Hello,

We build laser cleaning cells, lease them to foundries and rail workshops, and pay for every repair ourselves. We need a six-axis collaborative robot arm on a short pedestal, with a holder for our cleaning head: 200 a year, at no more than €12,000 each without the control cabinet.

The arm must carry 10 kg, centred in the head's neck, at a reach of 1.33 m from shoulder to wrist centre. It works two shifts a day, at full stretch for only a small part of the cycle. We need 100°/s at every joint, 140° of travel each way, and 300° each way at the last joint. Two fitters must be able to lift it in, so arm and pedestal together stay under 55 kg. Base and pedestal, sockets included, must fit in 280 x 360 mm.

It stands on our anchored floor posts of 90 mm square steel tube, with its foot 200 mm above the post's end. The tool face is ISO 9409-1-50-4-M6. The head has a metal neck 39.2 x 41.2 mm (±0.1) and 45 mm long, and its fibre needs 70 mm free between tool face and holder. Fibre and air hose run outside, in clamps with two M4 screws 25 mm apart. The head plugs into one M8 and one M12 socket near the wrist and draws 24 V, 1 A. Our cabinet supplies 24 V for electronics and brakes, and at most 960 W at 48 V for the motors.

The air is full of rust and paint dust, so we ask for IP54. People work beside the arm: it must stop on contact (ISO 10218-1), and stay where it is when the power fails. A failed joint must be replaceable on site, with hand tools, in half a shift.

We understand that you turn, mill, grind, paint and assemble in-house, and buy castings of all kinds, forgings, extrusions, sheet metal, mouldings, prints, rubber and circuit boards from regular suppliers.

Regards,
Head of cell engineering

# The design

**What 10 kg asks at full stretch**

The load isn't at the wrist centre but in the head's neck. I put the tool face 155 mm beyond the wrist's bending axis (J5) and the middle of the holder another 118.5 mm out, so the load hangs 1330 + 273.5 = 1,604 mm from the shoulder axis (J2). That alone is 10 x 9.81 x 1.604 = 157 N m. The links beyond J2 weigh about 20 kg by my estimate and add roughly 143 N m, so J2 must hold 300 N m. The elbow (J3) gets 89 N m from the load and about 128 N m in all. With the wrist bent, J4 sees about 33 N m and J5 about 29.

The first figure settles the largest reducer. A size 32 strain wave unit may average 281 N m, which is too little for J2. A size 40 is rated at 382. Its motor gives 4.2 N m, so 4.2 x 121 x 0.7 makes about 350 N m steady, and 550 at peak. J1 turns about a vertical axis and lifts no weight, so its motor works only against inertia: about 40 kg m² brought to 120°/s in half a second takes some 170 N m. A size 32 with 270 N m is enough there.

J3 is less comfortable. Its size 25 unit may average 140 N m, but its life rating is 87. Size 32 is 142 mm across and won't go into an elbow seam of Ø126. A fatter elbow would put weight where J2 feels it most, so I keep the size 25 while its life is still open, since full stretch is a small part of the cycle.

J4 gets a size 20 (50 N m) and J5 a size 17 (35 N m). J6 takes the same drive as J5: it needs less, but then one spare serves both.

**Links that pass each other**

If upper arm and forearm lay in one plane, the elbow would stop early. I set the upper arm beside the shoulder, about 213 mm off the J1 axis, and the elbow brings the forearm back to the middle. They pass each other, so J3 can be given 160° each way. The wrist has the same trouble. A fork round J5 would limit its travel, so the last axis sits 115 mm to the side of the forearm. The price is torsion in the upper arm and the extra lever on J4.

For the links themselves I weigh plain tubes between separate joint modules against castings that hold the drives. Tubes are cheap, but every module then needs its own housing and clamps, and each joint adds a seam for dust. Die casting would give thinner walls, but six large dies can't be paid back at 200 arms a year and €12,000. So base, shoulder, upper arm, elbow, forearm and wrist are sand castings in A356-T6, each on one core, with 5 mm walls in the heavy links and 4 mm in the light ones. They are milled only where other pieces seat, pass or turn close by, and at the zero marks. Strength doesn't set the wall: at the upper arm's waist, J2's full 550 N m over a section modulus of about 42 cm³ is 13 MPa. The cover openings weaken the ends more, and a load test must show by how much.

**A drive that comes out in one piece**

You pay for repairs, so each joint is a cartridge: motor, reducer, brake, encoders and drive board, built and tried on the bench. It enters its link from the seam, centres in a bore and is held by ten screws in a bulkhead. The next link is then screwed to its output from inside, through a cover opening. The tool flange takes its screws through its own face. The forearm can't be reached either way. It slides over a turned hub on J4 and is held by 12 radial M4 screws and four pins, hidden under a ring that slides forward.

Crossed roller bearings in the reducers carry the links, and two thin ball bearings carry each rotor. The motor housing, rear cap and output flange are turned aluminium; the flange is 7075, because at J2 the next link's screws are threaded into it. The rotor shaft is 42CrMo4, hardened and ground where seals run. J1 and J2 share rear cap, bearings, seals and brake, and all six joints use only two sizes of tail cap and drive board. That keeps both your spares shelf and our batches in order.

The brakes are closed by springs and act on the fast shaft, so they can be small. At J2, 4 N m x 121 = 484 N m against the 300 it must hold; at J3, 2.5 x 101 = 252 against 128. One encoder reads the rotor and one the output. Their difference, with the motor current, tells the controller that the arm has touched something.

**Wires on the axis, dust outside**

A cable outside the arm would snag on the work, so power and data run through a tube in the middle of J1 to J5: 18 mm bore up to J3, 10 mm beyond. The bundle is tied at both ends of each joint and twists in between, at worst 175° over 127 mm at J5. Nothing passes J6, which is why that joint can turn 360° each way. Your fibre and hose go on five raised pads with M4 threads. The M8 and M12 sockets sit on the forearm with a hand-guiding button, and a small board behind them supplies the head.

Links turn 1 mm apart, and a lip seal closes each seam. Covers sit on closed-cell foam, 1.5 mm thick and squeezed to 1 mm; stops keep a fitter from crushing it. Five covers are moulded in PC-ABS. The forearm's is too small to pay for a mould and is sintered in PA12.

**Pedestal and holder**

The pedestal continues your post: 90 x 90 x 4 tube in S235, with a 12 mm plate welded on. When J2 swings the upright arm with its full 550 N m, the arm also pushes back with 550/40 x 300/9.81 = 420 N, 585 mm above your post. Together that is 550 + 246, about 800 N m, and over about 36 cm³ it puts 22 MPa in the tube. The same swing tilts J1's roller bearing with 550 + 420 x 0.132, about 605 N m; that must still be checked against the maker's limit, and J1 enlarged if it is too much. The head holder is a Ø20 stem, 82 mm long on an 8 mm disc, and a frame split at two opposite corners. Its window is 39 x 41 mm when shut, so the screws squeeze the neck before the halves meet.

We build from the pedestal outwards, one cartridge and one link at a time, then plug in the boards and close the covers. Notches at the seams, and a gauge pin at J4, give the zero positions again after a repair.

**Where it stands against your email**

- Load and reach: the reach is met, 695 + 635 = 1,330 mm. For the load J2 has 350 N m against 300, but J3 only 140 against 128, partly estimated: the links must be weighed, and the elbow widened for a size 32 if J3 needs more. Long work at full stretch cuts J3's reducer to about a third of its rated life, (87/128)³. To work out its life in two shifts a day I need your typical cycle.
- Speed: to be tested, and only for moves with nobody near. The joints are set for 120 to 200°/s. At 120°/s J2's motor turns at 2,420 rpm, where its own voltage peaks near 43 V of the 48.
- Supply: 48 V and 20 A is 960 W, met only because the controller limits the current. J2 and J3 lifting fully loaded at full speed would put out 628 + 402 = 1,030 W and draw still more, so such moves run slower.
- Travel: to be tested. The ranges are 160° or more, and 360° at J6, but the twisting wires need a life test. There are no mechanical stops, so the controller's limits must be safety-rated (ISO 10218-1), or stops added. The controller must also keep the links off each other, the base and the floor.
- Mass: to be weighed. My first estimate was 43 kg; I now reckon with about 48, and the sleeve for the post comes on top.
- Footprint: met, 244 x 320 mm with the power socket.
- Post: not met. The tube matches yours in width, but the joint between the two is still to be designed, and the model has no sleeve for it. A stock tube of 100 x 4 mm is 92 mm inside; over 150 mm of post, those 2 mm of play would let the head swing about 20 mm at full stretch. Before release a steel sleeve, bolted through both without play and within the 7 kg left below your limit, must be sized to carry at least the pedestal's 800 N m; without it nothing keeps the arm upright. For that I need the wall thickness of your posts, and your word on whether they may be drilled.
- Tool face, neck, sockets and hose clamps: met. The stem leaves 82 mm for the fibre.
- Holding without power: met by calculation for an arm at rest; J4's brake holds 71 N m against 33, J5's 61 against 29. If power fails while J2 swings down at 120°/s, the neck runs on 2.09² x 40 / (2 x 184) x 1.604 = 0.8 m, which the scanner's distance must cover.
- Stop on contact: not met at full speed. At 120°/s the neck passes at 3.4 m/s, and on the way down J2 has only 550 - 300 = 250 N m left to brake 40 kg m², so it runs on for over half a metre after a touch. So the controller holds every point of arm and head to 250 mm/s, from which J2 brakes in 0.25² / (2 x 250/40 x 1.604) = 0.003 m, and goes faster only while a scanner in the cell finds nobody near. That costs cycle time: at full stretch, 250 mm/s is only 9°/s at J2. The scanner isn't part of the arm, and each cell needs one. Before release the contact forces must be measured at this limit, and the limit lowered if they are too high; until then nobody may work beside the arm.
- IP54: to be tested.
- Repair in half a shift: to be tested. Everything beyond the failed joint has to come off, about 20 kg for J2 and 30 kg for J1, so those two need a second person or a hoist.
- Price: not costed; pieces and hours must be added up against your €12,000 before we release it. Sand castings, shared drive parts and the one sintered cover serve it.

design.py (build123d, millimetres) builds the pieces and their assembly, and ends with product, the parts list, where each made piece names the folder of its shop programs. Its other words: bodies: what moves as one, the first standing still; joins: how the copies of a body hold; joints: a tree, each at 0 in the pose drawn; couples: gears, screws, belts and cables; order: each copy with the way it comes from, and how far; show: about six seconds of the product at work; stands: false if it is held, hung or bolted down; mounted: what a wall, door or bench holds; yearly: how many are made in a year; spec: the ratings, loads, sizes and flows of such a product; drives: what moves each axis; tools: tool points with their payload; harnesses: wires and cables with their ends, holds and runs, cut to length. Part 1 of 3:

FILE: design.py
"""Six-axis collaborative arm, 10 kg at 1.33 m, on its pedestal, with the clamp for a laser cleaning head."""

import math
from collections import defaultdict
from dataclasses import dataclass, replace
from functools import cache
from typing import NamedTuple

from build123d import *


# ---------------------------------------------------------------- axes and pose
PEDESTAL_H = 200  # only the top of the column
SHOULDER_H = 385  # foot to J2
UPPER_ARM_L = 695  # J2 to J3
FOREARM_L = 635  # J3 to J5
WRIST_OFFSET = 115  # J4 to J6
FLANGE_Z = 155  # J5 to the tool face
POSE = (-1, -4.5, 122.5, 0, 64, 0)  # J1 to J6, from the arm standing straight up
TRAVEL = (175, 170, 160, 175, 175, 360)  # each way
SPEED = (120, 120, 180, 180, 200, 200)  # degrees a second
# The zero marks meet with J3 and J5 at 90 degrees and the other axes at 0: forearm level, flange down.
SEAM = 1  # gap between two links
J1_SEAM, J2_SEAM, J3_SEAM, J4_SEAM, J5_SEAM, J6_SEAM = 284, 140, 77, 158, 60, 113  # where each drive's link ends, along its axis
J1_D, J2_D, J3_D, J4_D, J5_D, J6_D = 172, 180, 126, 100, 94, 86  # outside at the seams

# ---------------------------------------------------------------- fits and threads
SLIP = 0.04  # off a spigot that pilots
SEAT_PLAY, ROOT_PLAY = 0.12, 0.08  # off a cartridge's flange and its output spigot, which go into the castings
BOND = 0.06  # play in a bonded seat
TIGHT, CAM_TIGHT = 0.01, 0.04  # on the seat of a thin bearing ring, and of a wave generator
LEAD = 0.5  # lead-in chamfer
BREAK = 0.4  # on cut edges that a hand meets; those of the castings are drawn sharp
PITCH = {2.5: 0.45, 3: 0.5, 4: 0.7, 5: 0.8, 6: 1, 8: 1.25, 12: 1.5, 20: 1.5}
CLEAR = {3: 3.4, 4: 4.5, 5: 5.5, 6: 6.6, 8: 9}
HEAD = {3: 5.5, 4: 7, 5: 8.5, 6: 10, 8: 13}  # ISO 4762
KEY = {3: 2.5, 4: 3, 5: 4, 6: 5, 8: 6}
SUNK_HEAD = 2.24  # ISO 10642 head, in thread diameters

# ---------------------------------------------------------------- skins
# Each link lies symmetric about y = 0. A row is an oval section that fans round the link's inner corner:
# x and z on the inner side, x and z on the outer side, half the width.
SHOULDER_ROWS = (
    (-86, -100, 86, -100, 86), (-86, -96, 87, -81, 86), (-87, -93, 100, -47, 88), (-88, -91, 120, 6, 91),
    (-90, -90, 125, 72, 93), (-92, -89, 111, 126, 95), (-95, -89, 62, 150, 95), (-100, -89, -7, 151, 94),
    (-108, -89, -71, 149, 93), (-118, -89, -107, 133, 91), (-130, -90, -121, 96, 90), (-140, -90, -140, 90, 90))
UPPER_ARM_ROWS = (
    (-141, 90, -141, -90, 90), (-149, 91, -179, -93, 89), (-153, 98, -233, -92, 85), (-154, 105, -273, -60, 81),
    (-155, 113, -280, 3, 76), (-156, 135, -278, 84, 71), (-157, 205, -272, 195, 65), (-158, 350, -265, 350, 58),
    (-158, 495, -267, 500, 55), (-157, 590, -271, 615, 56), (-155, 614, -276, 696, 58), (-151, 625, -281, 769, 61),
    (-146, 630, -264, 806, 62), (-138, 632, -208, 810, 63), (-121, 633, -140, 807, 63), (-104, 633, -103, 789, 64),
    (-88, 632, -90, 758, 63), (-77, 632, -77, 758, 63))
ELBOW_ROWS = (
    (-76, 63, -76, -63, 63), (-70, 63, -47, -66, 63), (-66, 65, 0, -72, 66), (-65, 67, 54, -63, 70), (-64, 70, 86, -17, 74),
    (-63, 77, 89, 44, 76), (-62, 100, 88, 100, 71), (-59, 128, 70, 132, 61), (-54, 153, 54, 153, 54))
FOREARM_ROWS = (
    (-50, 159, 50, 159, 50), (-50, 230, 50, 230, 50), (-49, 350, 49, 350, 49), (-47, 460, 47, 460, 47), (-46, 520, 46, 520, 46),
    (-46, 540, 47, 540, 46), (-51, 554, 64, 553, 58), (-53, 572, 66, 586, 68), (-54, 581, 62, 636, 67), (-56, 585, 42, 676, 60),
    (-57, 587, 3, 685, 56), (-58, 588, -31, 684, 51), (-60, 588, -60, 682, 47))
WRIST_ROWS = (
    (-61, 47, -61, -47, 47), (-65, 47, -89, -49, 47), (-68, 49, -125, -52, 48), (-69, 52, -155, -39, 50),
    (-70, 55, -165, -4, 51), (-70, 62, -161, 39, 49), (-71, 77, -160, 71, 46), (-71, 93, -159, 93, 44))
HEAVY_WALL, LIGHT_WALL, COVER_WALL = 5, 4, 3
DRAFT = 1.2  # degrees, from the parting of the sand mould


class Lid(NamedTuple):
    """A cover's parting: through (x, z), facing `lean` degrees from +z toward +x. Screws are mirrored about y = 0."""
    rows: tuple
    x: float
    z: float
    lean: float
    screws: tuple

    @property
    def plane(self):
        return Plane(Pos(self.x, 0, self.z) * Rot(0, self.lean, 0))

    @property
    def spots(self):
        return sorted({(u, side * y) for u, y in self.screws for side in (1, -1)}, key=lambda p: math.atan2(p[1], p[0]))


SHOULDER_LID = Lid(SHOULDER_ROWS, 0, 40, 40, ((-125, 35), (-50, 82.5), (37, 87.5), (119, 36)))
HEEL_LID = Lid(UPPER_ARM_ROWS, -238, -10, -110, ((-81, 0), (6, 65), (92, 29)))
HEAD_LID = Lid(UPPER_ARM_ROWS, -200, 720, -42, ((-86, 24), (-24, 56), (48, 54), (106, 0)))
ELBOW_LID = Lid(ELBOW_ROWS, 30, 50, 120, ((-81, 0), (-48, 53), (45, 67), (118, 35)))
FOREARM_LID = Lid(FOREARM_ROWS, 42, 630, 65, ((-27, 35), (47.5, 0)))
WRIST_LID = Lid(WRIST_ROWS, -120, 15, -124, ((-58, 29), (3, 45.5), (65, 0)))
RIM_W, RIM_T = 10, 7  # flange round a cover opening
GASKET_T, GASKET_SET = 1.5, 1  # closed-cell foam as cut, and squeezed by a third
GASKET_INSET, GASKET_W = 0.2, 12
COLLAR_D = 5.4  # a cover stands on the rim round each screw, which limits the squeeze
GATE_W, GATE_LAP = 12, 2  # one more foot under the rim; a moulded cover is gated there
DUST_SEATS = {1: 166, 2: 175, 3: 120, 4: 96, 5: 88, 6: 85}  # rebates for the lip seals in the seams
DUST_L, DUST_W, DUST_PRESS = 2.5, 2, 0.25
COVER_SEAT = 3  # screw heads above the parting
COVER_LAND = 0.6  # a cover's skin ends on an upright edge this high
SCOOP_D, SCOOP_BOSS_D, SCOOP_RUN = 6.5, 10.5, 10
COVER_DRAFT = 0.7  # degrees


class Pad(NamedTuple):
    """A raised pad or plug boss on a link's flank: its middle, its face at y, and its turn in that face."""
    x: float
    y: float
    z: float
    turn: float = 0
    sunk: float = 0  # a plug without a boss lies deeper, so that its seat is whole in the sloping skin

    @property
    def plane(self):
        return Plane(Plane((self.x, self.y, self.z), (1, 0, 0), (0, self.y, 0)).location * Rot(0, 0, self.turn))


PAD_PITCH, PAD_W, PAD_ROOT, PAD_DRAFT = 25, 10, 12, 5  # two M4 for a hose clamp
PAD_THREAD, PAD_BOSS_D, PAD_BOSS_L = 7, 8, 14  # each ends blind in a boss inside the link
SHOULDER_PADS = (Pad(-120, -97, 17, 90),)
UPPER_ARM_PADS = (Pad(-214, -63, 343), Pad(-101, -67, 708, 90))
ELBOW_PADS = (Pad(-3, 64, 136), Pad(14, -78, 88))
SHOULDER_PLUG, UPPER_ARM_PLUG, FOREARM_PLUG = Pad(-103, -93, 38), Pad(-117, -66, 730), Pad(-4, 66, 617, sunk=3)
PLUG_M, PLUG_D, PLUG_BOSS_D = 20, 25, 30
SMALL_PLUG_M, SMALL_PLUG_D = 12, 16
PLUG_HEAD, PLUG_L, PLUG_GAP = 3, 6, 0.6
MARK_D, MARK_L, MARK_DEEP, MARK_SHALLOW = 4, 8, 1.5, 0.6  # zero notches
PORT_X, PORT_Z, PORT_L, PORT_W = -52, 432, 112, 40  # socket pad on the forearm
PORT_WINDOW, PORT_WINDOW_R, PORT_LEDGE = (86, 28), 7, 3  # the gasket lies on a ledge round the window
PORT_SCREWS = ((-49, 0), (49, 0))
PORT_PLATE_T, PORT_MARGIN = 3, 1
PORT_FITTINGS = {"Teach button": (-21, 12), "M8 socket": (-2, 8), "M12 socket": (19, 16)}  # place along the pad, thread
TOOL_BOARD, TOOL_BOARD_R = (82, 26), 6
TOOL_BOARD_POSTS, TOOL_BOARD_LIFT = ((-36, 0), (36, 0)), 40

# ---------------------------------------------------------------- base and pedestal
COLUMN_W, COLUMN_WALL, COLUMN_R = 90, 4, 8
PLATE_W, PLATE_L, PLATE_T, PLATE_R, PLATE_Y = 244, 254, 12, 6, 3
FOOT_W, FOOT_FRONT, FOOT_REAR, FOOT_T, FOOT_R = 200, -112, 175, 18, 15
FOOT_BOLTS = ((86, -94), (86, 94), (-86, 94), (-86, -94))
FOOT_DOWELS = ((0, -100), (-88, 60))
FOOT_SLOT_L, FOOT_SLOT_W, FOOT_SLOT_DEEP = 10, 8, 9  # takes the second dowel and points at the first, so their distance is free
FOOT_WASHERS = {"Wide washer M8": (8.4, 24, 2), "Washer M8": (8.4, 16, 1.6), "Spring washer M8": (8.8, 14.8, 2)}  # bore, outside, thickness
WASHER_SEAT, WASHER_SEAT_R = 26, 6
FLARE_R = 8  # column into foot
FLOOR_T = 7
BOX_W, BOX_REAR, BOX_H, BOX_R = 144, 166, 243, 10
PANEL_Y, PANEL_Z, PANEL_W, PANEL_H, PANEL_T, PANEL_R = 169, 130, 120, 190, 3, 10  # rear plate
PANEL_WINDOW, PANEL_LEDGE = (88, 158), 5
PANEL_SCREWS = ((53, -86), (53, 0), (53, 86), (-53, 86), (-53, 0), (-53, -86))
INLET_AT, INLET_M, EARTH_AT = (0, -45), 20, (0, 20)

# ---------------------------------------------------------------- red rings, forearm hub, tool
RING_H = 20
RING1_BORE, RING4_BORE, RING6_BORE = 160, 102, 84
RING1_SPIGOT, RING4_SPIGOT, RING6_SPIGOT = 6, 5, 10
RING4_D, RING4_TIP_D, RING6_D = 108, 105, 88
RING_PIN = (2, 8)  # keys the rings of J1 and J6, which bear zero notches
RING4_SCREWS, RING4_SCREW_Z, RING4_SCREW_L = (180, 270), 2.4, 4  # their tips only peg holes in the elbow, and thread locker holds them
GAUGE_D, GAUGE_ANGLE, GAUGE_Z = 3, 240, 15  # at J4's zero a gauge pin passes through the ring into the forearm
NECK_D, NECK_L = 98.6, 15  # the forearm is milled where it turns in the ring
HUB_D, HUB_L, HUB_BORE, HUB_RIM_L, HUB_WALL = 88, 40, 72, 16, 3
HUB_SCREWS, HUB_PINS, HUB_PIN, HUB_SCREW_Z = range(15, 360, 30), range(0, 360, 90), (4, 12), 8
SKIRT_BORE = 82  # round a size 17 reducer
TOOL_RING_L = 30
ISO_D, ISO_PCD, ISO_PILOT, ISO_PILOT_L, ISO_PIN = 63, 50, 31.5, 6, 6  # ISO 9409-1-50-4-M6
DISC_D, DISC_T, DISC_SPIGOT = 60, 8, 4
STEM_D, STEM_L = 20, 82
TENON_W, TENON_R, TENON_L, TENON_POCKET = 15, 1.5, 3.8, 4  # the stem's square end drives the clamp
TENON_PLAY = 0.16  # off its width, so that the clamp's screw draws the shoulder home
CLAMP_W, CLAMP_H, CLAMP_L, CLAMP_WALL, CLAMP_R, CLAMP_CHAMFER = 55, 57, 42, 8, 6, 1
CLAMP_SCREW_Y, CLAMP_SINK = 13, 1.5
CLAMP_DRAW = 0.4  # drawn shut and empty; the screws squeeze a neck that is up to this much larger each way


# ---------------------------------------------------------------- joint cartridges
class Deck(NamedTuple):
    """What stands behind a motor: brake, encoders, tail cap and drive board. Two sizes serve the six joints."""
    name: str
    board_d: float
    board_bore: float
    post_pcd: float
    brake_d: float
    brake_l: float
    ring_d: float
    lead_r: float  # leads come up through notches at this radius
    notch_w: float
    tail_d: float
    leg_w: float
    tail_screw_l: int
    tube_d: float
    tube_bore: float
    bearing: str  # under the cable tube's rear end
    journal_d: float
    bearing_d: float

    @property
    def brake_pcd(self):
        return self.brake_d - 5

    @property
    def pilot_d(self):
        return self.brake_d + 1

    @property
    def hub_d(self):
        return self.bearing_d + 4

    @property
    def snout_bore(self):
        """Narrower than the turning tube, so that the wires never touch its mouth."""
        return self.tube_bore - 2


SMALL = Deck("small", board_d=63, board_bore=18, post_pcd=55, brake_d=48, brake_l=10, ring_d=34, lead_r=28, notch_w=9,
             tail_d=64, leg_w=18, tail_screw_l=30, tube_d=13, tube_bore=10, bearing="6701", journal_d=12, bearing_d=18)
LARGE = Deck("large", board_d=88, board_bore=26, post_pcd=78, brake_d=68, brake_l=15, ring_d=50, lead_r=40, notch_w=12,
             tail_d=88, leg_w=22, tail_screw_l=35, tube_d=22, tube_bore=18, bearing="6704", journal_d=20, bearing_d=27)
BOARD_T = 1.6
PEG_D, PEG_SPOTS = 1.8, ((3.5, -38.3), (-3.5, 38.3))  # for the Mega-Fit sockets of a large board
POST_ANGLE, LEG_ANGLE, TAIL_ANGLE, CAP_ANGLE, BRAKE_ANGLE = 60, 69, 78, 30, 90  # first of three
MOTOR_LEAD, BRAKE_LEAD, ENCODER_LEAD = 0, 120, 240
BEARING_W, SEAL_W, SPRING_L = 7, 4, 1
CAP_T, CAP_PILOT, CAP_LIP, CAP_SPIGOT, CAP_HUB_L = 5, 1.5, 1.5, 1.5, 10
SNAP_T, SNAP_W, SNAP_SLOT, SNAP_DEEP = 1.2, 1.75, 1.3, 0.5
CORD_D, GLAND_W, GLAND_DEEP = 1.5, 2, 1.15  # O-rings on both faces of a reducer
PILOT_L, LIP_L, NOTCH_L = 5, 2, 6
HAT_PILOT = 1.8  # this step of the motor housing enters the flexspline's brim, and centres the reducer on the rotor's axis
FLAT_DEEP, DISC_PLAY = 0.75, 0.06  # a brake disc slides on two flats of the shaft
CODE_T, CODE_GAP, SENSOR_T = 4, 0.5, 1  # each ring is set to its gap with a feeler gauge, through the tail cap's windows
CODE_SCREW, CODE_ANGLE, CODE_SCREWS = (2.5, 4), 25, {"Motor": (0,), "Output": (0, 120)}
TAIL_FLOOR, TAIL_BEARING_W, POST_D, POST_L = 2.5, 4, 7, 4
SNOUT_WALL, SNOUT_L, SNOUT_TIE_Z = 2, 12, 8  # from the board's underside
GAP_PAD, GAP_PAD_X = (9, 50, 4.5), 20.5  # under the transistors of a large board
BRACKET_T, BRACKET_R, BRACKET_X, BRACKET_H, BRACKET_W = 1.5, 1.5, 4.5, 17, 8
BRACKET_FOOT, BRACKET_SCREWS = (10.5, 20.5, 27), ((15.5, -8.5), (15.5, 8.5))
BRACKET_D = 43  # its foot passes the smallest pilot bore
TIE_Z, TIE_WAIST, TIE_W = 12, 5, 4
# Hat units of the SHG pattern have 12 holes in the outer ring and 16 threads at the output. Each takes a screw;
# the keepers among these hold a cartridge together on the bench.
SEAT_N, OUT_N, SEAT_KEEPERS = 12, 16, (3, 9)
OUT_DOWEL_ANGLE = 3.5 * 360 / OUT_N
DECK_PIECES = ("Tail cap", "Tube bearing inner", "Tube bearing outer", "Output encoder ring", "Encoder reader", "Drive board")
FRAME_PIECES = ("Rear cap", "Bearing inner ring", "Bearing outer ring", "Shaft snap ring", "Bore snap ring", "Wave spring", "Motor seal", "Output seal",
                "Brake", "Brake disc", "Motor encoder ring")


@dataclass(eq=False)
class Cartridge:
    """One size of joint. z runs toward the output, from the seat in the link that holds the motor."""
    size: int
    frame: int  # the size whose rear cap, bearings, seals and brake it has
    ratio: int
    rated: float  # the motor's steady torque through the reducer, at about 70 %
    peak: float
    deck: Deck
    # reducer
    od: float
    hat_t: float
    cross_w: float
    spline_d: float
    spline_w: float
    reducer_nm: tuple  # rated at 2000 rpm, greatest average, repeated peak
    reducer_g: float
    o_rings: tuple  # bores, at the housing and at the output flange
    # bolt circles
    screw: int
    seat_pcd: float
    seat_screw_l: int
    seat_keeper_l: int
    out_pcd: float
    out_keepers: tuple
    out_keeper_l: int
    link_pcd: float  # if it is less than out_pcd, the link is screwed into the output flange
    link_screw: tuple
    dowel: tuple
    # motor and brake
    stator_d: float
    stack_l: float
    coil_l: float
    air_d: float
    rotor_bore: float
    torque: float
    amps: float
    motor_g: float
    brake_nm: float
    # shaft
    bearing: str
    journal_d: float
    bearing_d: float
    nose_d: float
    shaft_bore: float
    seal_rise: float
    # turned pieces and links
    flange_t: float
    out_t: float
    barrel_d: float
    cap_pcd: float
    spigot_d: float
    link_t: float
    bulkhead_t: float
    bulkhead_bore: float

    def __post_init__(self):
        self.pitch_d = 2.54 * self.size
        self.notch_r = self.stator_d / 2 + 1.5
        self.flats = self.nose_d - 2 * FLAT_DEEP
        self.bolted_through = self.link_pcd == self.out_pcd
        self.z_ring = self.flange_t + self.hat_t + self.cross_w
        self.z_spline = self.z_ring + self.spline_w
        self.z_out = self.z_spline + self.out_t
        self.z_spigot = self.z_out + self.link_t
        self.z_nose = self.z_ring - 3
        self.z_seal = self.z_nose - 2 - SEAL_W
        self.z_front = self.z_seal - 1 - SPRING_L - BEARING_W
        self.z_wall = self.flange_t - 2
        self.z_stack = self.z_wall - 1 - self.coil_l - self.stack_l
        self.z_coil = self.z_stack - self.coil_l
        self.z_barrel = self.z_coil - 1 - CAP_SPIGOT
        self.z_rim = self.z_barrel - CAP_T
        self.z_cap = self.z_rim - CAP_PILOT
        self.z_rear = self.z_cap + CAP_LIP
        self.z_flats = self.z_cap - 1
        self.z_code = self.z_cap - self.deck.brake_l - 1 - CODE_T
        self.z_reader = self.z_code - CODE_GAP - SENSOR_T
        self.z_out_code = self.z_reader - BOARD_T - SENSOR_T - CODE_GAP - CODE_T
        self.z_floor = self.z_out_code - 1
        self.z_board = self.z_floor - TAIL_FLOOR - POST_L

    def piece(self, name):
        return f"{name} {self.deck.name if name in DECK_PIECES else self.frame if name in FRAME_PIECES else self.size}"


C17 = Cartridge(
    17, 17, 101, 35, 70, SMALL, od=80, hat_t=3, cross_w=17, spline_d=60, spline_w=6.5, reducer_nm=(31, 51, 70), reducer_g=480, o_rings=(65, 45),
    screw=3, seat_pcd=74, seat_screw_l=30, seat_keeper_l=25, out_pcd=54, out_keepers=(0, 2, 6, 8, 10, 14), out_keeper_l=10,
    link_pcd=54, link_screw=(3, 16), dowel=(3, 8),
    stator_d=50, stack_l=16, coil_l=4, air_d=35.5, rotor_bore=26, torque=0.48, amps=3.5, motor_g=165, brake_nm=0.6,
    bearing="6804", journal_d=20, bearing_d=32, nose_d=18, shaft_bore=14, seal_rise=6,
    flange_t=4, out_t=4, barrel_d=64, cap_pcd=57, spigot_d=44, link_t=6, bulkhead_t=8, bulkhead_bore=66)
C20 = Cartridge(
    20, 20, 101, 50, 100, SMALL, od=90, hat_t=3, cross_w=18.5, spline_d=70, spline_w=7.5, reducer_nm=(52, 64, 107), reducer_g=690, o_rings=(75, 53),
    screw=3, seat_pcd=84, seat_screw_l=35, seat_keeper_l=25, out_pcd=62, out_keepers=(2, 6, 10, 14), out_keeper_l=10,
    link_pcd=62, link_screw=(3, 16), dowel=(3, 8),
    stator_d=60, stack_l=14, coil_l=4.5, air_d=43, rotor_bore=33, torque=0.7, amps=4.5, motor_g=215, brake_nm=0.7,
    bearing="6805", journal_d=25, bearing_d=37, nose_d=22, shaft_bore=17.5, seal_rise=7,
    flange_t=4, out_t=4, barrel_d=74, cap_pcd=67, spigot_d=50, link_t=6, bulkhead_t=10, bulkhead_bore=76)
C25 = Cartridge(
    25, 25, 101, 140, 200, LARGE, od=110, hat_t=3, cross_w=21, spline_d=85, spline_w=10, reducer_nm=(87, 140, 204), reducer_g=1200, o_rings=(90, 66),
    screw=4, seat_pcd=102, seat_screw_l=40, seat_keeper_l=30, out_pcd=77, out_keepers=(2, 6, 10, 14), out_keeper_l=12,
    link_pcd=77, link_screw=(4, 20), dowel=(4, 10),
    stator_d=70, stack_l=32, coil_l=5, air_d=51, rotor_bore=40, torque=2.2, amps=14, motor_g=600, brake_nm=2.5,
    bearing="6806", journal_d=30, bearing_d=42, nose_d=28, shaft_bore=23.5, seal_rise=7,
    flange_t=5, out_t=5, barrel_d=86, cap_pcd=78, spigot_d=62, link_t=8, bulkhead_t=11, bulkhead_bore=92)
C32 = Cartridge(
    32, 32, 121, 270, 450, LARGE, od=142, hat_t=4, cross_w=24, spline_d=110, spline_w=14, reducer_nm=(178, 281, 459), reducer_g=2550, o_rings=(115, 85),
    screw=5, seat_pcd=132, seat_screw_l=45, seat_keeper_l=35, out_pcd=100, out_keepers=(2, 6, 10, 14), out_keeper_l=16,
    link_pcd=100, link_screw=(5, 25), dowel=(4, 10),
    stator_d=85, stack_l=30, coil_l=5.5, air_d=63, rotor_bore=51, torque=3.1, amps=15, motor_g=800, brake_nm=4,
    bearing="6808", journal_d=40, bearing_d=52, nose_d=35, shaft_bore=30, seal_rise=7,
    flange_t=6, out_t=6, barrel_d=99, cap_pcd=92, spigot_d=84, link_t=9, bulkhead_t=11, bulkhead_bore=118)
C40 = replace(
    C32, size=40, rated=350, peak=550, od=170, cross_w=30, spline_d=135, spline_w=17, reducer_nm=(382, 586, 802), reducer_g=4400, o_rings=(140, 105),
    screw=6, seat_pcd=158, seat_screw_l=50, seat_keeper_l=40, out_pcd=122, out_keepers=tuple(range(OUT_N)), out_keeper_l=25, link_screw=(5, 16),
    stack_l=42, torque=4.2, amps=20, motor_g=1100, out_t=13, bulkhead_bore=142)
CARTRIDGES = (C40, C32, C25, C20, C17)


class Axle(NamedTuple):
    """A joint in the link that holds its motor. The seam plane faces the driven link; the output face lies `recess` inside that link."""
    cartridge: Cartridge
    seam: Plane
    recess: float = 0
    room: float = 2  # round the reducer, on the diameter
    dust_seat: float = 0  # unless the seam's seal lies in a red ring

    @property
    def depth(self):
        return self.cartridge.z_out - SEAM - self.recess

    @property
    def seat(self):
        return self.seam.offset(-self.depth)


J1 = Axle(C32, Plane((0, 0, J1_SEAM), (0, -1, 0), (0, 0, 1)))
J2 = Axle(C40, Plane((-J2_SEAM, 0, 0), (0, 0, 1), (-1, 0, 0)), room=1.5, dust_seat=DUST_SEATS[2])
J3 = Axle(C25, Plane((-J3_SEAM, 0, UPPER_ARM_L), (0, 0, 1), (1, 0, 0)), dust_seat=DUST_SEATS[3])
J4 = Axle(C20, Plane((0, 0, J4_SEAM), (1, 0, 0), (0, 0, 1)), dust_seat=DUST_SEATS[4])
J5 = Axle(C17, Plane((-J5_SEAM, 0, FOREARM_L), (0, 0, -1), (-1, 0, 0)), 12, dust_seat=DUST_SEATS[5])
J6 = Axle(C17, Plane((-WRIST_OFFSET, 0, J6_SEAM), (-1, 0, 0), (0, 0, 1)), 18.5, 2 * LEAD)

# The face by which each link is driven, in its own frame, looking into the link.
SHOULDER_ROOT = Plane((0, 0, J1_SEAM + SEAM - SHOULDER_H), (0, 1, 0), (0, 0, 1))
UPPER_ARM_ROOT = Plane((-J2_SEAM - SEAM, 0, 0), (0, 0, -1), (-1, 0, 0))
ELBOW_ROOT = Plane((SEAM - J3_SEAM, 0, 0), (0, 0, -1), (1, 0, 0))
FOREARM_ROOT = Plane.XY.offset(J4_SEAM + SEAM)
WRIST_ROOT = Plane((-J5_SEAM - SEAM - J5.recess, 0, 0), (0, 0, 1), (-1, 0, 0))
TOOL_ROOT = Plane.XY.offset(J6_SEAM + SEAM + J6.recess)
FOOT_SLOT = Plane(Vector(FOOT_DOWELS[1]), Vector(FOOT_DOWELS[0]) - Vector(FOOT_DOWELS[1]), (0, 0, -1))
PANEL_FACE = Plane((0, PANEL_Y, PANEL_Z), (-1, 0, 0), (0, 1, 0))
PORT_FACE = Plane((PORT_X, 0, PORT_Z), (0, 0, 1), (-1, 0, 0))

UP, DOWN = (Align.CENTER, Align.CENTER, Align.MIN), (Align.CENTER, Align.CENTER, Align.MAX)


# ================================================================ features
class Holes(NamedTuple):
    """Like holes, drilled into the face that `plane` looks out of. kind: "drill", "ream", "tap" or "flat" (flat-bottomed)."""
    plane: Plane
    spots: tuple
    d: float
    depth: float
    kind: str = "drill"
    blind: bool = False
    sink: float = 0  # diameter of a 90 degree countersink

    @property
    def pilot(self):
        """Diameter and depth of the drill that goes ahead of a tap or reamer."""
        if self.kind == "tap":
            return round(self.d - PITCH[self.d], 1), self.depth + 3 * PITCH[self.d]
        return (self.d - 0.15, self.depth + 1) if self.kind == "ream" else (self.d, self.depth)


class Groove(NamedTuple):
    """A turned groove, from the diameter `land` to the diameter `floor`."""
    land: float
    floor: float
    z: float
    width: float

    @property
    def section(self):
        return band(*sorted((self.floor, 2 * self.land - self.floor)), self.z, self.width)


def polar(radius, angle):
    return radius * math.cos(math.radians(angle)), radius * math.sin(math.radians(angle))


def circle_of(pcd, count, start=None):
    """Evenly spaced spots; they straddle the x axis unless a start angle is given."""
    return tuple(polar(pcd / 2, (180 / count if start is None else start) + k * 360 / count) for k in range(count))


def above(z):
    return Plane.XY.offset(z)


def behind(plane):
    return Plane(plane.origin, plane.x_dir, -plane.z_dir)


def below(z):
    return behind(above(z))


def chamfered(corners):
    """Radius and z of a half section given as (diameter, z), or (diameter, z, chamfer) where the corner is broken."""
    points, out = [Vector(c[0] / 2, c[1]) for c in corners], []
    for k, corner in enumerate(corners):
        sides = (points[k - 1], points[(k + 1) % len(points)])
        out += [points[k] + (p - points[k]).normalized() * corner[2] for p in sides] if len(corner) > 2 else [points[k]]
    return [(p.X, p.Y) for p in out]


def half_section(corners):
    with BuildSketch(Plane.XZ) as section:
        Polygon(*chamfered(corners), align=None)
    return section.sketch


def band(bore, outside, z, length):
    return half_section([(bore, z), (outside, z), (outside, z + length), (bore, z + length)])


def hole_shape(holes):
    corners = [(0, 1), (holes.sink + 2, 1), (holes.d, (holes.d - holes.sink) / 2)] if holes.sink else [(0, 0), (holes.d, 0)]
    corners.append((holes.d, -holes.depth - (holes.blind and holes.kind == "ream")))
    if holes.blind and holes.kind == "tap":
        corners += [(holes.pilot[0], -holes.depth), (holes.pilot[0], -holes.pilot[1])]
    with BuildPart() as hole:
        revolve(half_section([*corners, (0, corners[-1][1])]))
    return hole.part


def drill(*patterns):
    """Cuts hole patterns in the part that is being built."""
    cutters = []
    for holes in patterns:
        shape = hole_shape(holes)
        cutters += [holes.plane * Pos(spot) * shape for spot in holes.spots]
    add(cutters, mode=Mode.SUBTRACT)


def radial_holes(d, z, angles, *sizes, x=0, **more):
    """A hole toward the axis at each angle, from the diameter d."""
    return [Holes(Plane(Vector(*polar(d / 2, angle), z) + (x, 0, 0), (0, 0, 1), (*polar(1, angle), 0)), ((0, 0),), *sizes, **more) for angle in angles]


def seat_spots(c, keepers=False):
    return tuple(spot for k, spot in enumerate(circle_of(c.seat_pcd, SEAT_N)) if (k in SEAT_KEEPERS) == keepers)


def spline_spots(c):
    return circle_of(c.out_pcd, OUT_N, 0 if c.bolted_through else None)


def keeper_spots(c):
    return tuple(spline_spots(c)[k] for k in c.out_keepers)


def link_spots(c):
    return tuple(spot for spot in circle_of(c.link_pcd, OUT_N, 0) if spot not in keeper_spots(c))


def lead_notches(deck, z, angles, start=None):
    """Open slots in a rim, for the leads. `start` is the radius of the slot's inner centre."""
    with BuildSketch(above(z)) as notches:
        for angle in angles:
            with Locations(polar((start or deck.lead_r + 1) + 10, angle)):
                SlotCenterToCenter(20, deck.notch_w, rotation=angle)
    return notches.sketch


# ================================================================ skins and covers
def eased(rows):
    """Close sections on the cubic B-spline that the rows guide; it starts and ends on a row."""
    steps = 4 if len(rows) > 15 else 3
    rows = [[2 * a - b for a, b in zip(*rows[:2])], *rows, [2 * b - a for a, b in zip(*rows[-2:])]]
    out = []
    for k in range(len(rows) - 3):
        for t in (i / steps for i in range(steps)):
            shares = ((1 - t) ** 3, 3 * t**3 - 6 * t**2 + 4, -3 * t**3 + 3 * t**2 + 3 * t + 1, t**3)
            out.append([sum(s * v for s, v in zip(shares, column)) / 6 for column in zip(*rows[k:k + 4])])
    return [*out, rows[-2]]


def on_barrel(point):
    """Over J2's reducer the shoulder is nowhere slimmer than at its seam."""
    swell = max(J2_D / 2 / math.hypot(point.Y, point.Z), 1) if point.X < 0 else 1
    return Vector(point.X, point.Y * swell, point.Z * swell)


@cache
def skin(rows, wall=0, count=12):
    """The smooth body of a link or, with a wall, the room inside it."""
    turns = [k * math.pi / count for k in range(2 * count)]
    net = [[Vector(xi + (xo - xi) * (1 + math.cos(t)) / 2, half * math.sin(t), zi + (zo - zi) * (1 + math.cos(t)) / 2) for t in turns]
           for xi, zi, xo, zo, half in eased(rows)]
    if rows == SHOULDER_ROWS:
        net = [[on_barrel(point) for point in ring] for ring in net]
    sections = []
    for i, ring in enumerate(net):
        middle, points = (ring[0] + ring[count]) / 2, []
        for k, point in enumerate(ring):
            inward = (middle - point).normalized()
            if 0 < i < len(net) - 1:
                normal = (net[i + 1][k] - net[i - 1][k]).cross(ring[(k + 1) % len(ring)] - ring[k - 1]).normalized()
                inward = normal * math.copysign(1, normal.dot(inward))
            points.append(point + inward * wall)
        lean = (points[0] - points[count]).normalized() * math.radians(DRAFT)
        step = points[count // 2].Y * math.pi / count
        sections.append(Wire([
            Edge.make_spline(half, [(Vector(0, way, 0) - lean) * side * step for way in (1, -1)], parameters=list(range(count + 1)), scale=False)
            for side, half in ((1, points[:count + 1]), (-1, points[count:] + points[:1]))]))
    return Solid.make_loft(sections)


@cache
def lid_edge(lid, count=48, height=0):
    """Points round the skin at a height over a cover's parting, anticlockwise in its plane, each with the way inward."""
    face = skin(lid.rows).split(lid.plane.offset(height), Keep.TOP).faces().filter_by(GeomType.PLANE)[0]
    edge = lid.plane.to_local_coords(face).outer_wire()
    points = sorted((edge @ (k / count) for k in range(count)), key=lambda p: math.atan2(p.Y, p.X))
    return [(Vector(p.X, p.Y), Vector(0, 0, 1).cross(points[(k + 1) % count] - points[k - 1]).normalized()) for k, p in enumerate(points)]


def lid_outline(lid, inset, height=0):
    with BuildSketch() as outline:
        with BuildLine():
            Spline([point + inward * inset for point, inward in lid_edge(lid, height=height)], periodic=True)
        make_face()
    return outline.sketch


def lid_holes(lid):
    return Holes(lid.plane, lid.spots, 3, RIM_T + 1.5, "tap", blind=True)


def scoop(d, z, length=150):
    """A drafted flute round a cover screw. It runs out through the skin along +x, so no fin stands before the screw's head."""
    with BuildPart() as flute:
        with BuildSketch(below(z + length)), Locations((SCOOP_RUN / 2, 0)):
            SlotCenterToCenter(SCOOP_RUN, d + 2 * length * math.tan(math.radians(COVER_DRAFT)))
        extrude(amount=length, taper=COVER_DRAFT)
    return flute.part


def scoop_places(lid):
    """Each looks at the nearest stretch of the cover's edge, in steps of 10 degrees."""
    edge = lid_outline(lid, 0).wire()
    ways = {spot: edge.closest_points(spot)[0] - spot for spot in lid.spots}
    return [Pos(spot) * Rot(0, 0, round(math.degrees(math.atan2(out.Y, out.X)), -1)) for spot, out in ways.items()]


def gate_place(lid):
    widest = max((point for point, _ in lid_edge(lid, 200, GASKET_SET)), key=lambda point: point.Y)
    return Pos(round(widest.X), round(widest.Y + 0.1, 1) - GATE_LAP / 2)


@cache
def cover_dome(lid):
    with BuildPart() as dome:
        add(lid.plane.to_local_coords(skin(lid.rows)))
        split(bisect_by=above(GASKET_SET + COVER_LAND))
        extrude(dome.faces().filter_by(GeomType.PLANE)[0], COVER_LAND)
        with Locations(gate_place(lid)):
            Box(GATE_W, GATE_LAP, GASKET_SET, align=UP)
        with Locations(*scoop_places(lid)):
            Cone(COLLAR_D / 2 - 0.05, COLLAR_D / 2, GASKET_SET, align=UP)
            add(scoop(SCOOP_D, COVER_SEAT), mode=Mode.SUBTRACT)
            Cylinder(CLEAR[3] / 2, COVER_SEAT, align=UP, mode=Mode.SUBTRACT)
    return dome.part


@cache
def cover_room(lid):
    with BuildPart() as room:
        add(lid.plane.to_local_coords(skin(lid.rows, COVER_WALL)))
        split(bisect_by=Plane.XY)
        with Locations(*scoop_places(lid)):
            add(scoop(SCOOP_BOSS_D, -1), mode=Mode.SUBTRACT)
    return room.part


def make_cover(lid):
    with BuildPart() as cover:
        add(cover_dome(lid))
        add(cover_room(lid), mode=Mode.SUBTRACT)
    return cover.part


def make_cover_gasket(lid):
    with BuildPart() as gasket:
        extrude(lid_outline(lid, GASKET_INSET, GASKET_SET), GASKET_T)
        extrude(lid_outline(lid, GASKET_W), GASKET_T, mode=Mode.SUBTRACT)
        with Locations(*lid.spots):
            Hole(COLLAR_D / 2 + 0.1)
        with Locations(gate_place(lid)):
            Box(GATE_W + 0.2, GATE_LAP + 0.2, GASKET_T, align=UP, mode=Mode.SUBTRACT)
    return gasket.part


def window_outline(window, radius, ledge=0):
    with BuildSketch() as outline:
        RectangleRounded(window[0] + 2 * ledge, window[1] + 2 * ledge, radius + ledge)
    return outline.sketch


def make_window_gasket(window, radius, ledge):
    with BuildPart() as gasket:
        extrude(window_outline(window, radius, ledge), GASKET_T)
        extrude(window_outline(window, radius), GASKET_T, mode=Mode.SUBTRACT)
    return gasket.part


# ================================================================ castings
def bulkhead(plane, z0, z1, reach, width=300):
    """A wall across a link, square to a joint's axis, as far as `reach` to each side along the link."""
    with BuildPart(plane.offset(z0)) as wall:
        Box(2 * reach, width, z1 - z0, align=UP)
    return wall.part


def seat_wall(axle, reach):
    return bulkhead(axle.seat, -axle.cartridge.bulkhead_t, PILOT_L, reach)


def root_wall(root, axle, reach):
    return bulkhead(root, -axle.recess - 1, axle.cartridge.link_t + 2, reach)


def plug_wall(plug, head):
    with BuildPart(plug.plane) as boss:
        Cylinder(head / 2 + 3.5, plug.sunk + PLUG_HEAD + PLUG_L + 3, align=DOWN)
    return boss.part


def pad_walls(pads):
    with BuildPart() as boss:
        Cylinder(PAD_BOSS_D / 2, PAD_BOSS_L, align=DOWN)
    return [pad.plane * Pos(spot) * boss.part for pad in pads for spot in pad_holes(pad).spots]


def link_room(rows, wall, lids, walls):
    """The hollow of a casting: inside its skin, between its bulkheads, and out through each cover's rim."""
    with BuildPart() as room:
        add(skin(rows, wall))
        for lid in lids:
            split(bisect_by=lid.plane.offset(-RIM_T), keep=Keep.BOTTOM)
        for lid in lids:
            extrude(lid.plane.offset(-RIM_T - 1) * lid_outline(lid, RIM_W), 2 * RIM_T)
        add(walls, mode=Mode.SUBTRACT)
    return room.part


def seat_bores(axle):
    """Clearance for the reducer, its pilot, and the way for the motor: (diameter, from, to) over the seat."""
    c = axle.cartridge
    clearance = [] if axle is J6 else [(c.od + axle.room, PILOT_L, axle.depth)]
    return [*clearance, (c.od, 0, PILOT_L), (c.bulkhead_bore, -c.bulkhead_t - 1, 0)]


def dust_rebate(bore, seat, z):
    return [(bore, z - DUST_L), (seat, z - DUST_L), (seat, z, 0.3)]


def seat_section(axle):
    c, bore = axle.cartridge, axle.cartridge.od + axle.room
    step = [(bore, PILOT_L)] if axle.room > 2 * LEAD else []
    mouth = [*dust_rebate(bore, axle.dust_seat, axle.depth), (axle.dust_seat + 1, axle.depth)] if axle.dust_seat else [(bore, axle.depth)]
    return axle.seat * half_section([(0, -c.bulkhead_t - 1), (c.bulkhead_bore, -c.bulkhead_t - 1), (c.bulkhead_bore, 0), (c.od, 0),
                                     (c.od, PILOT_L - LEAD), (c.od + 2 * LEAD, PILOT_L), *step, *mouth, (0, axle.depth + 1)])


def seat_holes(axle):
    c = axle.cartridge
    return [Holes(axle.seat, seat_spots(c), c.screw, c.bulkhead_t, "tap"),
            Holes(axle.seat, circle_of(c.seat_pcd, 1, 0), c.dowel[0], 5.5, "ream", blind=True),
            Holes(axle.seat, seat_spots(c, keepers=True), CLEAR[c.screw], 2, blind=True)]


def spot_face_d(c):
    return c.link_pcd + HEAD[c.link_screw[0]] + 2.5


def root_section(root, axle):
    """Pilot bore of a driven link, with the spot face for the screw heads behind it."""
    c = axle.cartridge
    skirt = [(0, -axle.recess), (SKIRT_BORE, -axle.recess), (SKIRT_BORE, 0)] if axle.recess else [(0, 0)]
    return root * half_section([*skirt, (c.spigot_d + 2 * LEAD, 0), (c.spigot_d, LEAD), (c.spigot_d, c.link_t),
                                (spot_face_d(c), c.link_t), (spot_face_d(c), c.link_t + 3), (0, c.link_t + 3)])


def root_holes(root, c):
    return [Holes(behind(root), link_spots(c), CLEAR[c.link_screw[0]], c.link_t),
            Holes(behind(root), circle_of(c.link_pcd, 1, 180 - OUT_DOWEL_ANGLE), c.dowel[0], c.link_t, "ream")]


def axis_of(plane):
    return Axis(plane.origin, plane.z_dir)


def zero_mark(face, d, toward, deep=MARK_DEEP):
    """A notch in the rim of a seam, on the side `toward`."""
    spot = face.to_local_coords(face.origin + Vector(toward) * ((d + MARK_D) / 2 - deep))
    return Holes(face, ((spot.X, spot.Y),), MARK_D, MARK_L, "flat")


def pad_sketch(pad, depth):
    with BuildSketch(pad.plane.offset(-depth)) as section:
        SlotCenterToCenter(PAD_PITCH, PAD_W + 2 * depth * math.tan(math.radians(PAD_DRAFT)))
    return section.sketch


def boss_section(plug):
    return plug.plane * half_section([(0, -PAD_ROOT), (PLUG_BOSS_D + 2, -PAD_ROOT), (PLUG_BOSS_D, 0), (0, 0)])


def pad_holes(pad):
    return Holes(pad.plane, circle_of(PAD_PITCH, 2, 0), 4, PAD_THREAD, "tap", blind=True)


def plug_holes(plug, thread, head):
    return [Holes(plug.plane, ((0, 0),), head + 2 * PLUG_GAP, plug.sunk + PLUG_HEAD, "flat"),
            Holes(plug.plane.offset(-plug.sunk - PLUG_HEAD), ((0, 0),), thread, PLUG_L + 2.5, "tap", blind=True)]


SHOULDER_MARKS = (zero_mark(behind(SHOULDER_ROOT), J1_D, (0, -1, 0)), zero_mark(J2.seam, J2_D, (0, -1, 0)))
UPPER_ARM_MARKS = (zero_mark(behind(UPPER_ARM_ROOT), J2_D, (0, -1, 0)), zero_mark(J3.seam, J3_D, (0, 1, 0)))
ELBOW_MARK = zero_mark(behind(ELBOW_ROOT), J3_D, (0, 0, -1))
FOREARM_MARK = zero_mark(J5.seam, J5_D, (0, 0, 1))
WRIST_MARK = zero_mark(behind(WRIST_ROOT.offset(-J5.recess)), J5_D, (0, 1, 0))
RING1_MARK = zero_mark(above(RING_H), J1_D, (0, -1, 0))
RING6_MARK = zero_mark(above(RING_H), RING6_D, (0, -1, 0), MARK_SHALLOW)
TOOL_MARK = zero_mark(below(-J6.recess), J6_D, (0, -1, 0), MARK_SHALLOW)
FOOT_HOLES = [Holes(below(0), [(x, -y) for x, y in FOOT_BOLTS], CLEAR[8], FOOT_T + 1),
              Holes(below(0), [(x, -y) for x, y in FOOT_DOWELS[:1]], 8, FOOT_T + 3, "ream")]
PANEL_HOLES = Holes(PANEL_FACE, PANEL_SCREWS, 4, 11, "tap")
PORT_HOLES = Holes(PORT_FACE, PORT_SCREWS, 3, 10, "tap")
# What clocks the red rings, and what ties the forearm to its hub
BASE_KEY = radial_holes(RING1_BORE, J1_SEAM - RING_H + RING1_SPIGOT / 2, [90], RING_PIN[0], 4, blind=True)
WRIST_KEY = radial_holes(RING6_BORE, J6_SEAM - RING_H + RING6_SPIGOT / 4, [270], RING_PIN[0], 7, blind=True, x=-WRIST_OFFSET)
ELBOW_KEYS = radial_holes(RING4_BORE, J4_SEAM - RING4_SPIGOT + RING4_SCREW_Z, RING4_SCREWS, 3, RING4_SCREW_L - (RING4_D - RING4_BORE) / 2, blind=True)
FOREARM_SCREW_HOLES = radial_holes(NECK_D, J4_SEAM + SEAM + HUB_SCREW_Z, HUB_SCREWS, CLEAR[4], 7, sink=4 * SUNK_HEAD + 0.6)
FOREARM_PIN_HOLES = radial_holes(NECK_D, J4_SEAM + SEAM + HUB_SCREW_Z, HUB_PINS, HUB_PIN[0], 7)
FOREARM_GAUGE = radial_holes(NECK_D, J4_SEAM - RING4_SPIGOT + GAUGE_Z, [GAUGE_ANGLE], GAUGE_D, 3, blind=True)


def foot_outline(margin=0):
    half, front, rear = FOOT_W / 2 + margin, FOOT_FRONT - margin, FOOT_REAR + margin
    rise = half * math.tan(math.radians(DRAFT))
    with BuildSketch() as foot:
        Polygon((0, front - rise), (half, front), (half, rear), (0, rear + rise), (-half, rear), (-half, front), align=None)
        fillet([v for v in foot.vertices() if abs(v.X) > 1], FOOT_R + margin)
    return foot.sketch


@cache
def base_body():
    slope = math.tan(math.radians(DRAFT))
    top, flare = J1_SEAM - RING_H, J1_D / 2 + FLARE_R
    with BuildPart() as box:
        with BuildSketch(Plane.YZ):
            Rectangle(BOX_REAR, BOX_H, align=Align.MIN)
        extrude(amount=BOX_W / 2, both=True, taper=DRAFT)
        fillet([e for e in box.edges() if e.center().Y > BOX_R and e.center().Z > BOX_R and abs(e.center().X) > 1], BOX_R)
    with BuildPart() as body:
        extrude(foot_outline(), 2 * FOOT_T)
        for side in (1, -1):  # the top of the foot has draft
            split(bisect_by=Plane((side * FOOT_W / 2, 0, FOOT_T + 0.5), z_dir=(side * slope, 0, 1)), keep=Keep.BOTTOM)
        with BuildSketch(Plane.XZ):
            with BuildLine():
                Polyline((J1_D / 2, FOOT_T + FLARE_R), (J1_D / 2, top), (0, top), (0, FLOOR_T), (flare, FLOOR_T), (flare, FOOT_T))
                RadiusArc((flare, FOOT_T), (J1_D / 2, FOOT_T + FLARE_R), FLARE_R)
            make_face()
        revolve()
        add(box.part)
        with BuildSketch(PANEL_FACE):
            RectangleRounded(PANEL_W, PANEL_H, PANEL_R)
        extrude(amount=-2 * HEAVY_WALL)
    return body.part


@cache
def base_room():
    seat = J1.seat.origin.Z
    height = seat - C32.bulkhead_t - FLOOR_T
    with BuildPart() as room:
        with Locations((0, 0, FLOOR_T)):
            Box(BOX_W - 2 * HEAVY_WALL, PANEL_Y - PANEL_HOLES.depth, BOX_H - HEAVY_WALL - 1 - FLOOR_T, align=(Align.CENTER, Align.MIN, Align.MIN))
        fillet(room.edges(), HEAVY_WALL)
        with Locations((0, 0, FLOOR_T + height)):
            Cylinder(J1_D / 2, J1_SEAM, align=UP, mode=Mode.SUBTRACT)
        revolve(half_section([(0, FLOOR_T), (J1_D - 2 * HEAVY_WALL, FLOOR_T, 4), (J1_D - 2 * HEAVY_WALL, FLOOR_T + height, 4), (0, FLOOR_T + height)]))
        lip = J1_SEAM - RING_H - HEAVY_WALL
        revolve(half_section([(0, seat + PILOT_L), (J1_D - 2 * HEAVY_WALL, seat + PILOT_L, 4), (J1_D - 2 * HEAVY_WALL, lip, 4), (0, lip)]))
        with BuildSketch(PANEL_FACE):
            RectangleRounded(*PANEL_WINDOW, PANEL_R)
        extrude(amount=3 * HEAVY_WALL, both=True)
    return room.part


def make_base():
    with BuildPart() as base:
        add(base_body())
        revolve(spigot_section(RING1_BORE, J1_SEAM - RING_H, RING1_SPIGOT))
        add(base_room(), mode=Mode.SUBTRACT)
        revolve(seat_section(J1), mode=Mode.SUBTRACT)
        for x, y in FOOT_BOLTS:  # level seats for the washers, open to the side
            with BuildSketch(Plane.YZ.offset(x + math.copysign(WASHER_SEAT / 2, x))), Locations((y, FOOT_T)):
                RectangleRounded(WASHER_SEAT + 2 * WASHER_SEAT_R, 3 * WASHER_SEAT_R, WASHER_SEAT_R, align=(Align.CENTER, Align.MIN))
            extrude(amount=WASHER_SEAT, both=True, mode=Mode.SUBTRACT)
        extrude(PANEL_FACE * window_outline(PANEL_WINDOW, PANEL_R, PANEL_LEDGE), -GASKET_SET, mode=Mode.SUBTRACT)
        with BuildSketch(FOOT_SLOT):
            SlotOverall(FOOT_SLOT_L, FOOT_SLOT_W)
        extrude(amount=-FOOT_SLOT_DEEP, mode=Mode.SUBTRACT)
        drill(*seat_holes(J1), *FOOT_HOLES, PANEL_HOLES, *BASE_KEY)
    return base.part


def spigot_section(bore, z, length):
    """The step that a red ring sits on."""
    return half_section([(0, z), (bore - BOND, z), (bore - BOND, z + length, LEAD), (0, z + length)])


@cache
def link_body(rows, lids, pads=(), plug=None):
    """The outside of a casting: its skin less the covers, with pads and plug boss."""
    with BuildPart() as body:
        add(skin(rows))
        for lid in lids:
            split(bisect_by=lid.plane, keep=Keep.BOTTOM)
        for pad in pads:
            loft([pad_sketch(pad, PAD_ROOT), pad_sketch(pad, 0)])
        if plug:
            revolve(boss_section(plug), axis_of(plug.plane))
    return body.part

def shoulder_body():
    return link_body(SHOULDER_ROWS, (SHOULDER_LID,), SHOULDER_PADS, SHOULDER_PLUG)


@cache
def shoulder_room():
    return link_room(SHOULDER_ROWS, HEAVY_WALL, [SHOULDER_LID], [
        root_wall(SHOULDER_ROOT, J1, J1_D / 2), seat_wall(J2, J2_D), bulkhead(J2.seam, -HEAVY_WALL, 1, J2_D), plug_wall(SHOULDER_PLUG, PLUG_D),
        *pad_walls(SHOULDER_PADS)])


def make_shoulder():
    with BuildPart() as shoulder:
        add(shoulder_body())
        add(shoulder_room(), mode=Mode.SUBTRACT)
        revolve(root_section(SHOULDER_ROOT, J1), axis_of(SHOULDER_ROOT), mode=Mode.SUBTRACT)
        revolve(seat_section(J2), axis_of(J2.seat), mode=Mode.SUBTRACT)
        drill(*root_holes(SHOULDER_ROOT, C32), *seat_holes(J2), lid_holes(SHOULDER_LID), *SHOULDER_MARKS,
              *map(pad_holes, SHOULDER_PADS), *plug_holes(SHOULDER_PLUG, PLUG_M, PLUG_D))
    return shoulder.part


def upper_arm_body():
    return link_body(UPPER_ARM_ROWS, (HEEL_LID, HEAD_LID), UPPER_ARM_PADS, UPPER_ARM_PLUG)


@cache
def upper_arm_room():
    return link_room(UPPER_ARM_ROWS, HEAVY_WALL, [HEEL_LID, HEAD_LID], [
        root_wall(UPPER_ARM_ROOT, J2, J2_D), seat_wall(J3, J3_D), bulkhead(J3.seam, -HEAVY_WALL, 1, J3_D), plug_wall(UPPER_ARM_PLUG, PLUG_D),
        *pad_walls(UPPER_ARM_PADS)])


def make_upper_arm():
    with BuildPart() as arm:
        add(upper_arm_body())
        add(upper_arm_room(), mode=Mode.SUBTRACT)
        revolve(root_section(UPPER_ARM_ROOT, J2), axis_of(UPPER_ARM_ROOT), mode=Mode.SUBTRACT)
        revolve(seat_section(J3), axis_of(J3.seat), mode=Mode.SUBTRACT)
        drill(*root_holes(UPPER_ARM_ROOT, C40), *seat_holes(J3), lid_holes(HEEL_LID), lid_holes(HEAD_LID), *UPPER_ARM_MARKS,
              *map(pad_holes, UPPER_ARM_PADS), *plug_holes(UPPER_ARM_PLUG, PLUG_M, PLUG_D))
    return arm.part


def elbow_body():
    return link_body(ELBOW_ROWS, (ELBOW_LID,), ELBOW_PADS)


@cache
def elbow_room():
    return link_room(ELBOW_ROWS, LIGHT_WALL, [ELBOW_LID], [
        root_wall(ELBOW_ROOT, J3, J3_D), seat_wall(J4, J4_D), bulkhead(J4.seam, -RING4_SPIGOT - LIGHT_WALL, 1, J4_D), *pad_walls(ELBOW_PADS)])


def make_elbow():
    with BuildPart() as elbow:
        add(elbow_body())
        revolve(spigot_section(RING4_BORE, J4_SEAM - RING4_SPIGOT, RING4_SPIGOT))
        add(elbow_room(), mode=Mode.SUBTRACT)
        revolve(root_section(ELBOW_ROOT, J3), axis_of(ELBOW_ROOT), mode=Mode.SUBTRACT)
        revolve(seat_section(J4), mode=Mode.SUBTRACT)
        drill(*root_holes(ELBOW_ROOT, C25), *seat_holes(J4), lid_holes(ELBOW_LID), *map(pad_holes, ELBOW_PADS), ELBOW_MARK, *ELBOW_KEYS)
    return elbow.part


@cache
def forearm_body():
    with BuildPart() as body:
        add(link_body(FOREARM_ROWS, (FOREARM_LID,)))
        with BuildSketch(PORT_FACE):
            SlotOverall(PORT_L, PORT_W)
        extrude(amount=-PAD_ROOT)
    return body.part


@cache
def forearm_room():
    with BuildPart() as collar:
        revolve(FOREARM_ROOT * half_section([(HUB_D - 6, -1), (J4_D, -1), (J4_D, HUB_L + 16), (HUB_D - 6, HUB_L + 4)]))
    return link_room(FOREARM_ROWS, LIGHT_WALL, [FOREARM_LID], [
        collar.part, bulkhead(J5.seat, -C17.bulkhead_t, J5.depth + 1, C17.od / 2 + 6), plug_wall(FOREARM_PLUG, SMALL_PLUG_D)])


def make_forearm():
    with BuildPart() as forearm:
        add(forearm_body())
        add(forearm_room(), mode=Mode.SUBTRACT)
        revolve(FOREARM_ROOT * half_section([(0, 0), (HUB_D + 2 * LEAD, 0), (HUB_D, LEAD), (HUB_D, HUB_L), (0, HUB_L)]), mode=Mode.SUBTRACT)
        revolve(FOREARM_ROOT * band(NECK_D, RING4_BORE, 0, NECK_L), mode=Mode.SUBTRACT)
        revolve(seat_section(J5), axis_of(J5.seat), mode=Mode.SUBTRACT)
        for ledge, depth in ((0, PAD_ROOT + 2), (PORT_LEDGE, GASKET_SET)):
            extrude(PORT_FACE * window_outline(PORT_WINDOW, PORT_WINDOW_R, ledge), -depth, mode=Mode.SUBTRACT)
        drill(*FOREARM_SCREW_HOLES, *FOREARM_PIN_HOLES, *FOREARM_GAUGE, *seat_holes(J5), lid_holes(FOREARM_LID), PORT_HOLES, FOREARM_MARK,
              *plug_holes(FOREARM_PLUG, SMALL_PLUG_M, SMALL_PLUG_D))
    return forearm.part


def wrist_body():
    return link_body(WRIST_ROWS, (WRIST_LID,))


@cache
def wrist_room():
    return link_room(WRIST_ROWS, LIGHT_WALL, [WRIST_LID], [root_wall(WRIST_ROOT, J5, J5_D / 2), seat_wall(J6, J6_D)])


def make_wrist():
    with BuildPart() as wrist:
        add(wrist_body())
        revolve(J6.seam * spigot_section(RING6_BORE, -RING_H, RING6_SPIGOT), axis_of(J6.seam))
        add(wrist_room(), mode=Mode.SUBTRACT)
        revolve(root_section(WRIST_ROOT, J5), axis_of(WRIST_ROOT), mode=Mode.SUBTRACT)
        revolve(seat_section(J6), axis_of(J6.seat), mode=Mode.SUBTRACT)
        drill(*root_holes(WRIST_ROOT, C17), *seat_holes(J6), lid_holes(WRIST_LID), WRIST_MARK, *WRIST_KEY)
    return wrist.part


# ================================================================ turned pieces of a cartridge
def o_ring_gland(bore, z):
    return band(bore + CORD_D - GLAND_W, bore + CORD_D + GLAND_W, z, GLAND_DEEP)


def housing_profile(c):
    """The front bearing slides in its seat, against the wave spring."""
    rim, seal, shoulder = c.stator_d - 2.4, c.journal_d + c.seal_rise, c.z_front + BEARING_W + SPRING_L
    nose, hat, step = c.bearing_d + 6, c.spline_d + 2 - SLIP, c.flange_t + HAT_PILOT
    return [(c.stator_d + BOND, c.z_barrel, LEAD), (c.barrel_d, c.z_barrel, LEAD), (c.barrel_d, 0), (c.od - SEAT_PLAY, 0, LEAD),
            (c.od - SEAT_PLAY, c.flange_t), (hat, c.flange_t), (hat, step, 0.3), (nose, step), (nose, c.z_nose, LEAD),
            (c.journal_d + 2, c.z_nose), (c.journal_d + 2, c.z_seal + SEAL_W), (seal, c.z_seal + SEAL_W), (seal, shoulder, LEAD),
            (c.bearing_d, shoulder), (c.bearing_d, c.z_wall, LEAD), (rim, c.z_wall), (rim, c.z_stack + c.stack_l),
            (c.stator_d + BOND, c.z_stack + c.stack_l)]


def housing_holes(c):
    face = above(c.flange_t)
    return [Holes(face, seat_spots(c), CLEAR[c.screw], c.flange_t),
            Holes(face, seat_spots(c, keepers=True), c.screw, c.flange_t, "tap"),
            Holes(face, circle_of(c.seat_pcd, 1, 0), c.dowel[0], c.flange_t, "ream"),
            Holes(below(c.z_barrel), circle_of(c.cap_pcd, 3, -CAP_ANGLE), 3, 7, "tap", blind=True)]


def make_motor_housing(c):
    with BuildPart() as housing:
        revolve(half_section(housing_profile(c)))
        revolve(o_ring_gland(c.o_rings[0], c.flange_t - GLAND_DEEP), mode=Mode.SUBTRACT)
        extrude(lead_notches(c.deck, c.z_barrel, [MOTOR_LEAD], c.notch_r), NOTCH_L, mode=Mode.SUBTRACT)
        drill(*housing_holes(c))
    return housing.part


def shaft_seats(c):
    """The ground diameters: journals, nose and tail."""
    return c.journal_d + TIGHT, c.nose_d + CAM_TIGHT, c.nose_d - SLIP / 2


def shaft_profile(c):
    (journal, nose, tail), collar, seat = shaft_seats(c), c.rotor_bore + 3, c.rotor_bore - BOND
    shoulder, front, top = c.journal_d + 3, c.z_spline + SEAL_W - 0.5, c.z_stack + c.stack_l
    return [(c.shaft_bore, c.z_code), (tail, c.z_code, 0.3), (tail, c.z_flats),
            (journal, c.z_flats, 0.3), (journal, c.z_rear + BEARING_W), (shoulder, c.z_rear + BEARING_W), (shoulder, c.z_stack - LEAD),
            (seat, c.z_stack - LEAD, LEAD), (seat, top), (collar, top), (collar, top + 2), (shoulder, top + 2), (shoulder, c.z_front),
            (journal, c.z_front), (journal, c.z_ring - 2, 0.3), (nose, c.z_ring - 2), (nose, front, LEAD), (c.shaft_bore, front)]


def shaft_groove(c):
    return Groove(c.journal_d, c.journal_d - 2 * SNAP_DEEP, c.z_rear - SNAP_SLOT, SNAP_SLOT)


def make_rotor_shaft(c):
    with BuildPart() as shaft:
        revolve(half_section(shaft_profile(c)))
        revolve(shaft_groove(c).section, mode=Mode.SUBTRACT)
        with Locations(above(c.z_code)), PolarLocations(c.nose_d / 2, 2):
            Box(2 * FLAT_DEEP, c.nose_d, c.z_flats - c.z_code, align=UP, mode=Mode.SUBTRACT)
    return shaft.part


def cap_profile(c):
    """The rear bearing locates the rotor both ways: it lies between lip and snap ring here, and between shoulder and snap ring on the shaft."""
    hub, top, seat, pilot = c.bearing_d + 4, c.z_rear + CAP_HUB_L, c.bearing_d - TIGHT, c.deck.pilot_d - SLIP / 2
    return [(c.bearing_d - 4, c.z_cap), (pilot, c.z_cap, 0.3), (pilot, c.z_rim), (c.barrel_d, c.z_rim, LEAD), (c.barrel_d, c.z_barrel, 0.3),
            (c.stator_d, c.z_barrel), (c.stator_d, c.z_barrel + CAP_SPIGOT, 0.3), (hub, c.z_barrel + CAP_SPIGOT), (hub, top, 0.3), (seat, top, LEAD),
            (seat, c.z_rear), (c.bearing_d - 4, c.z_rear)]
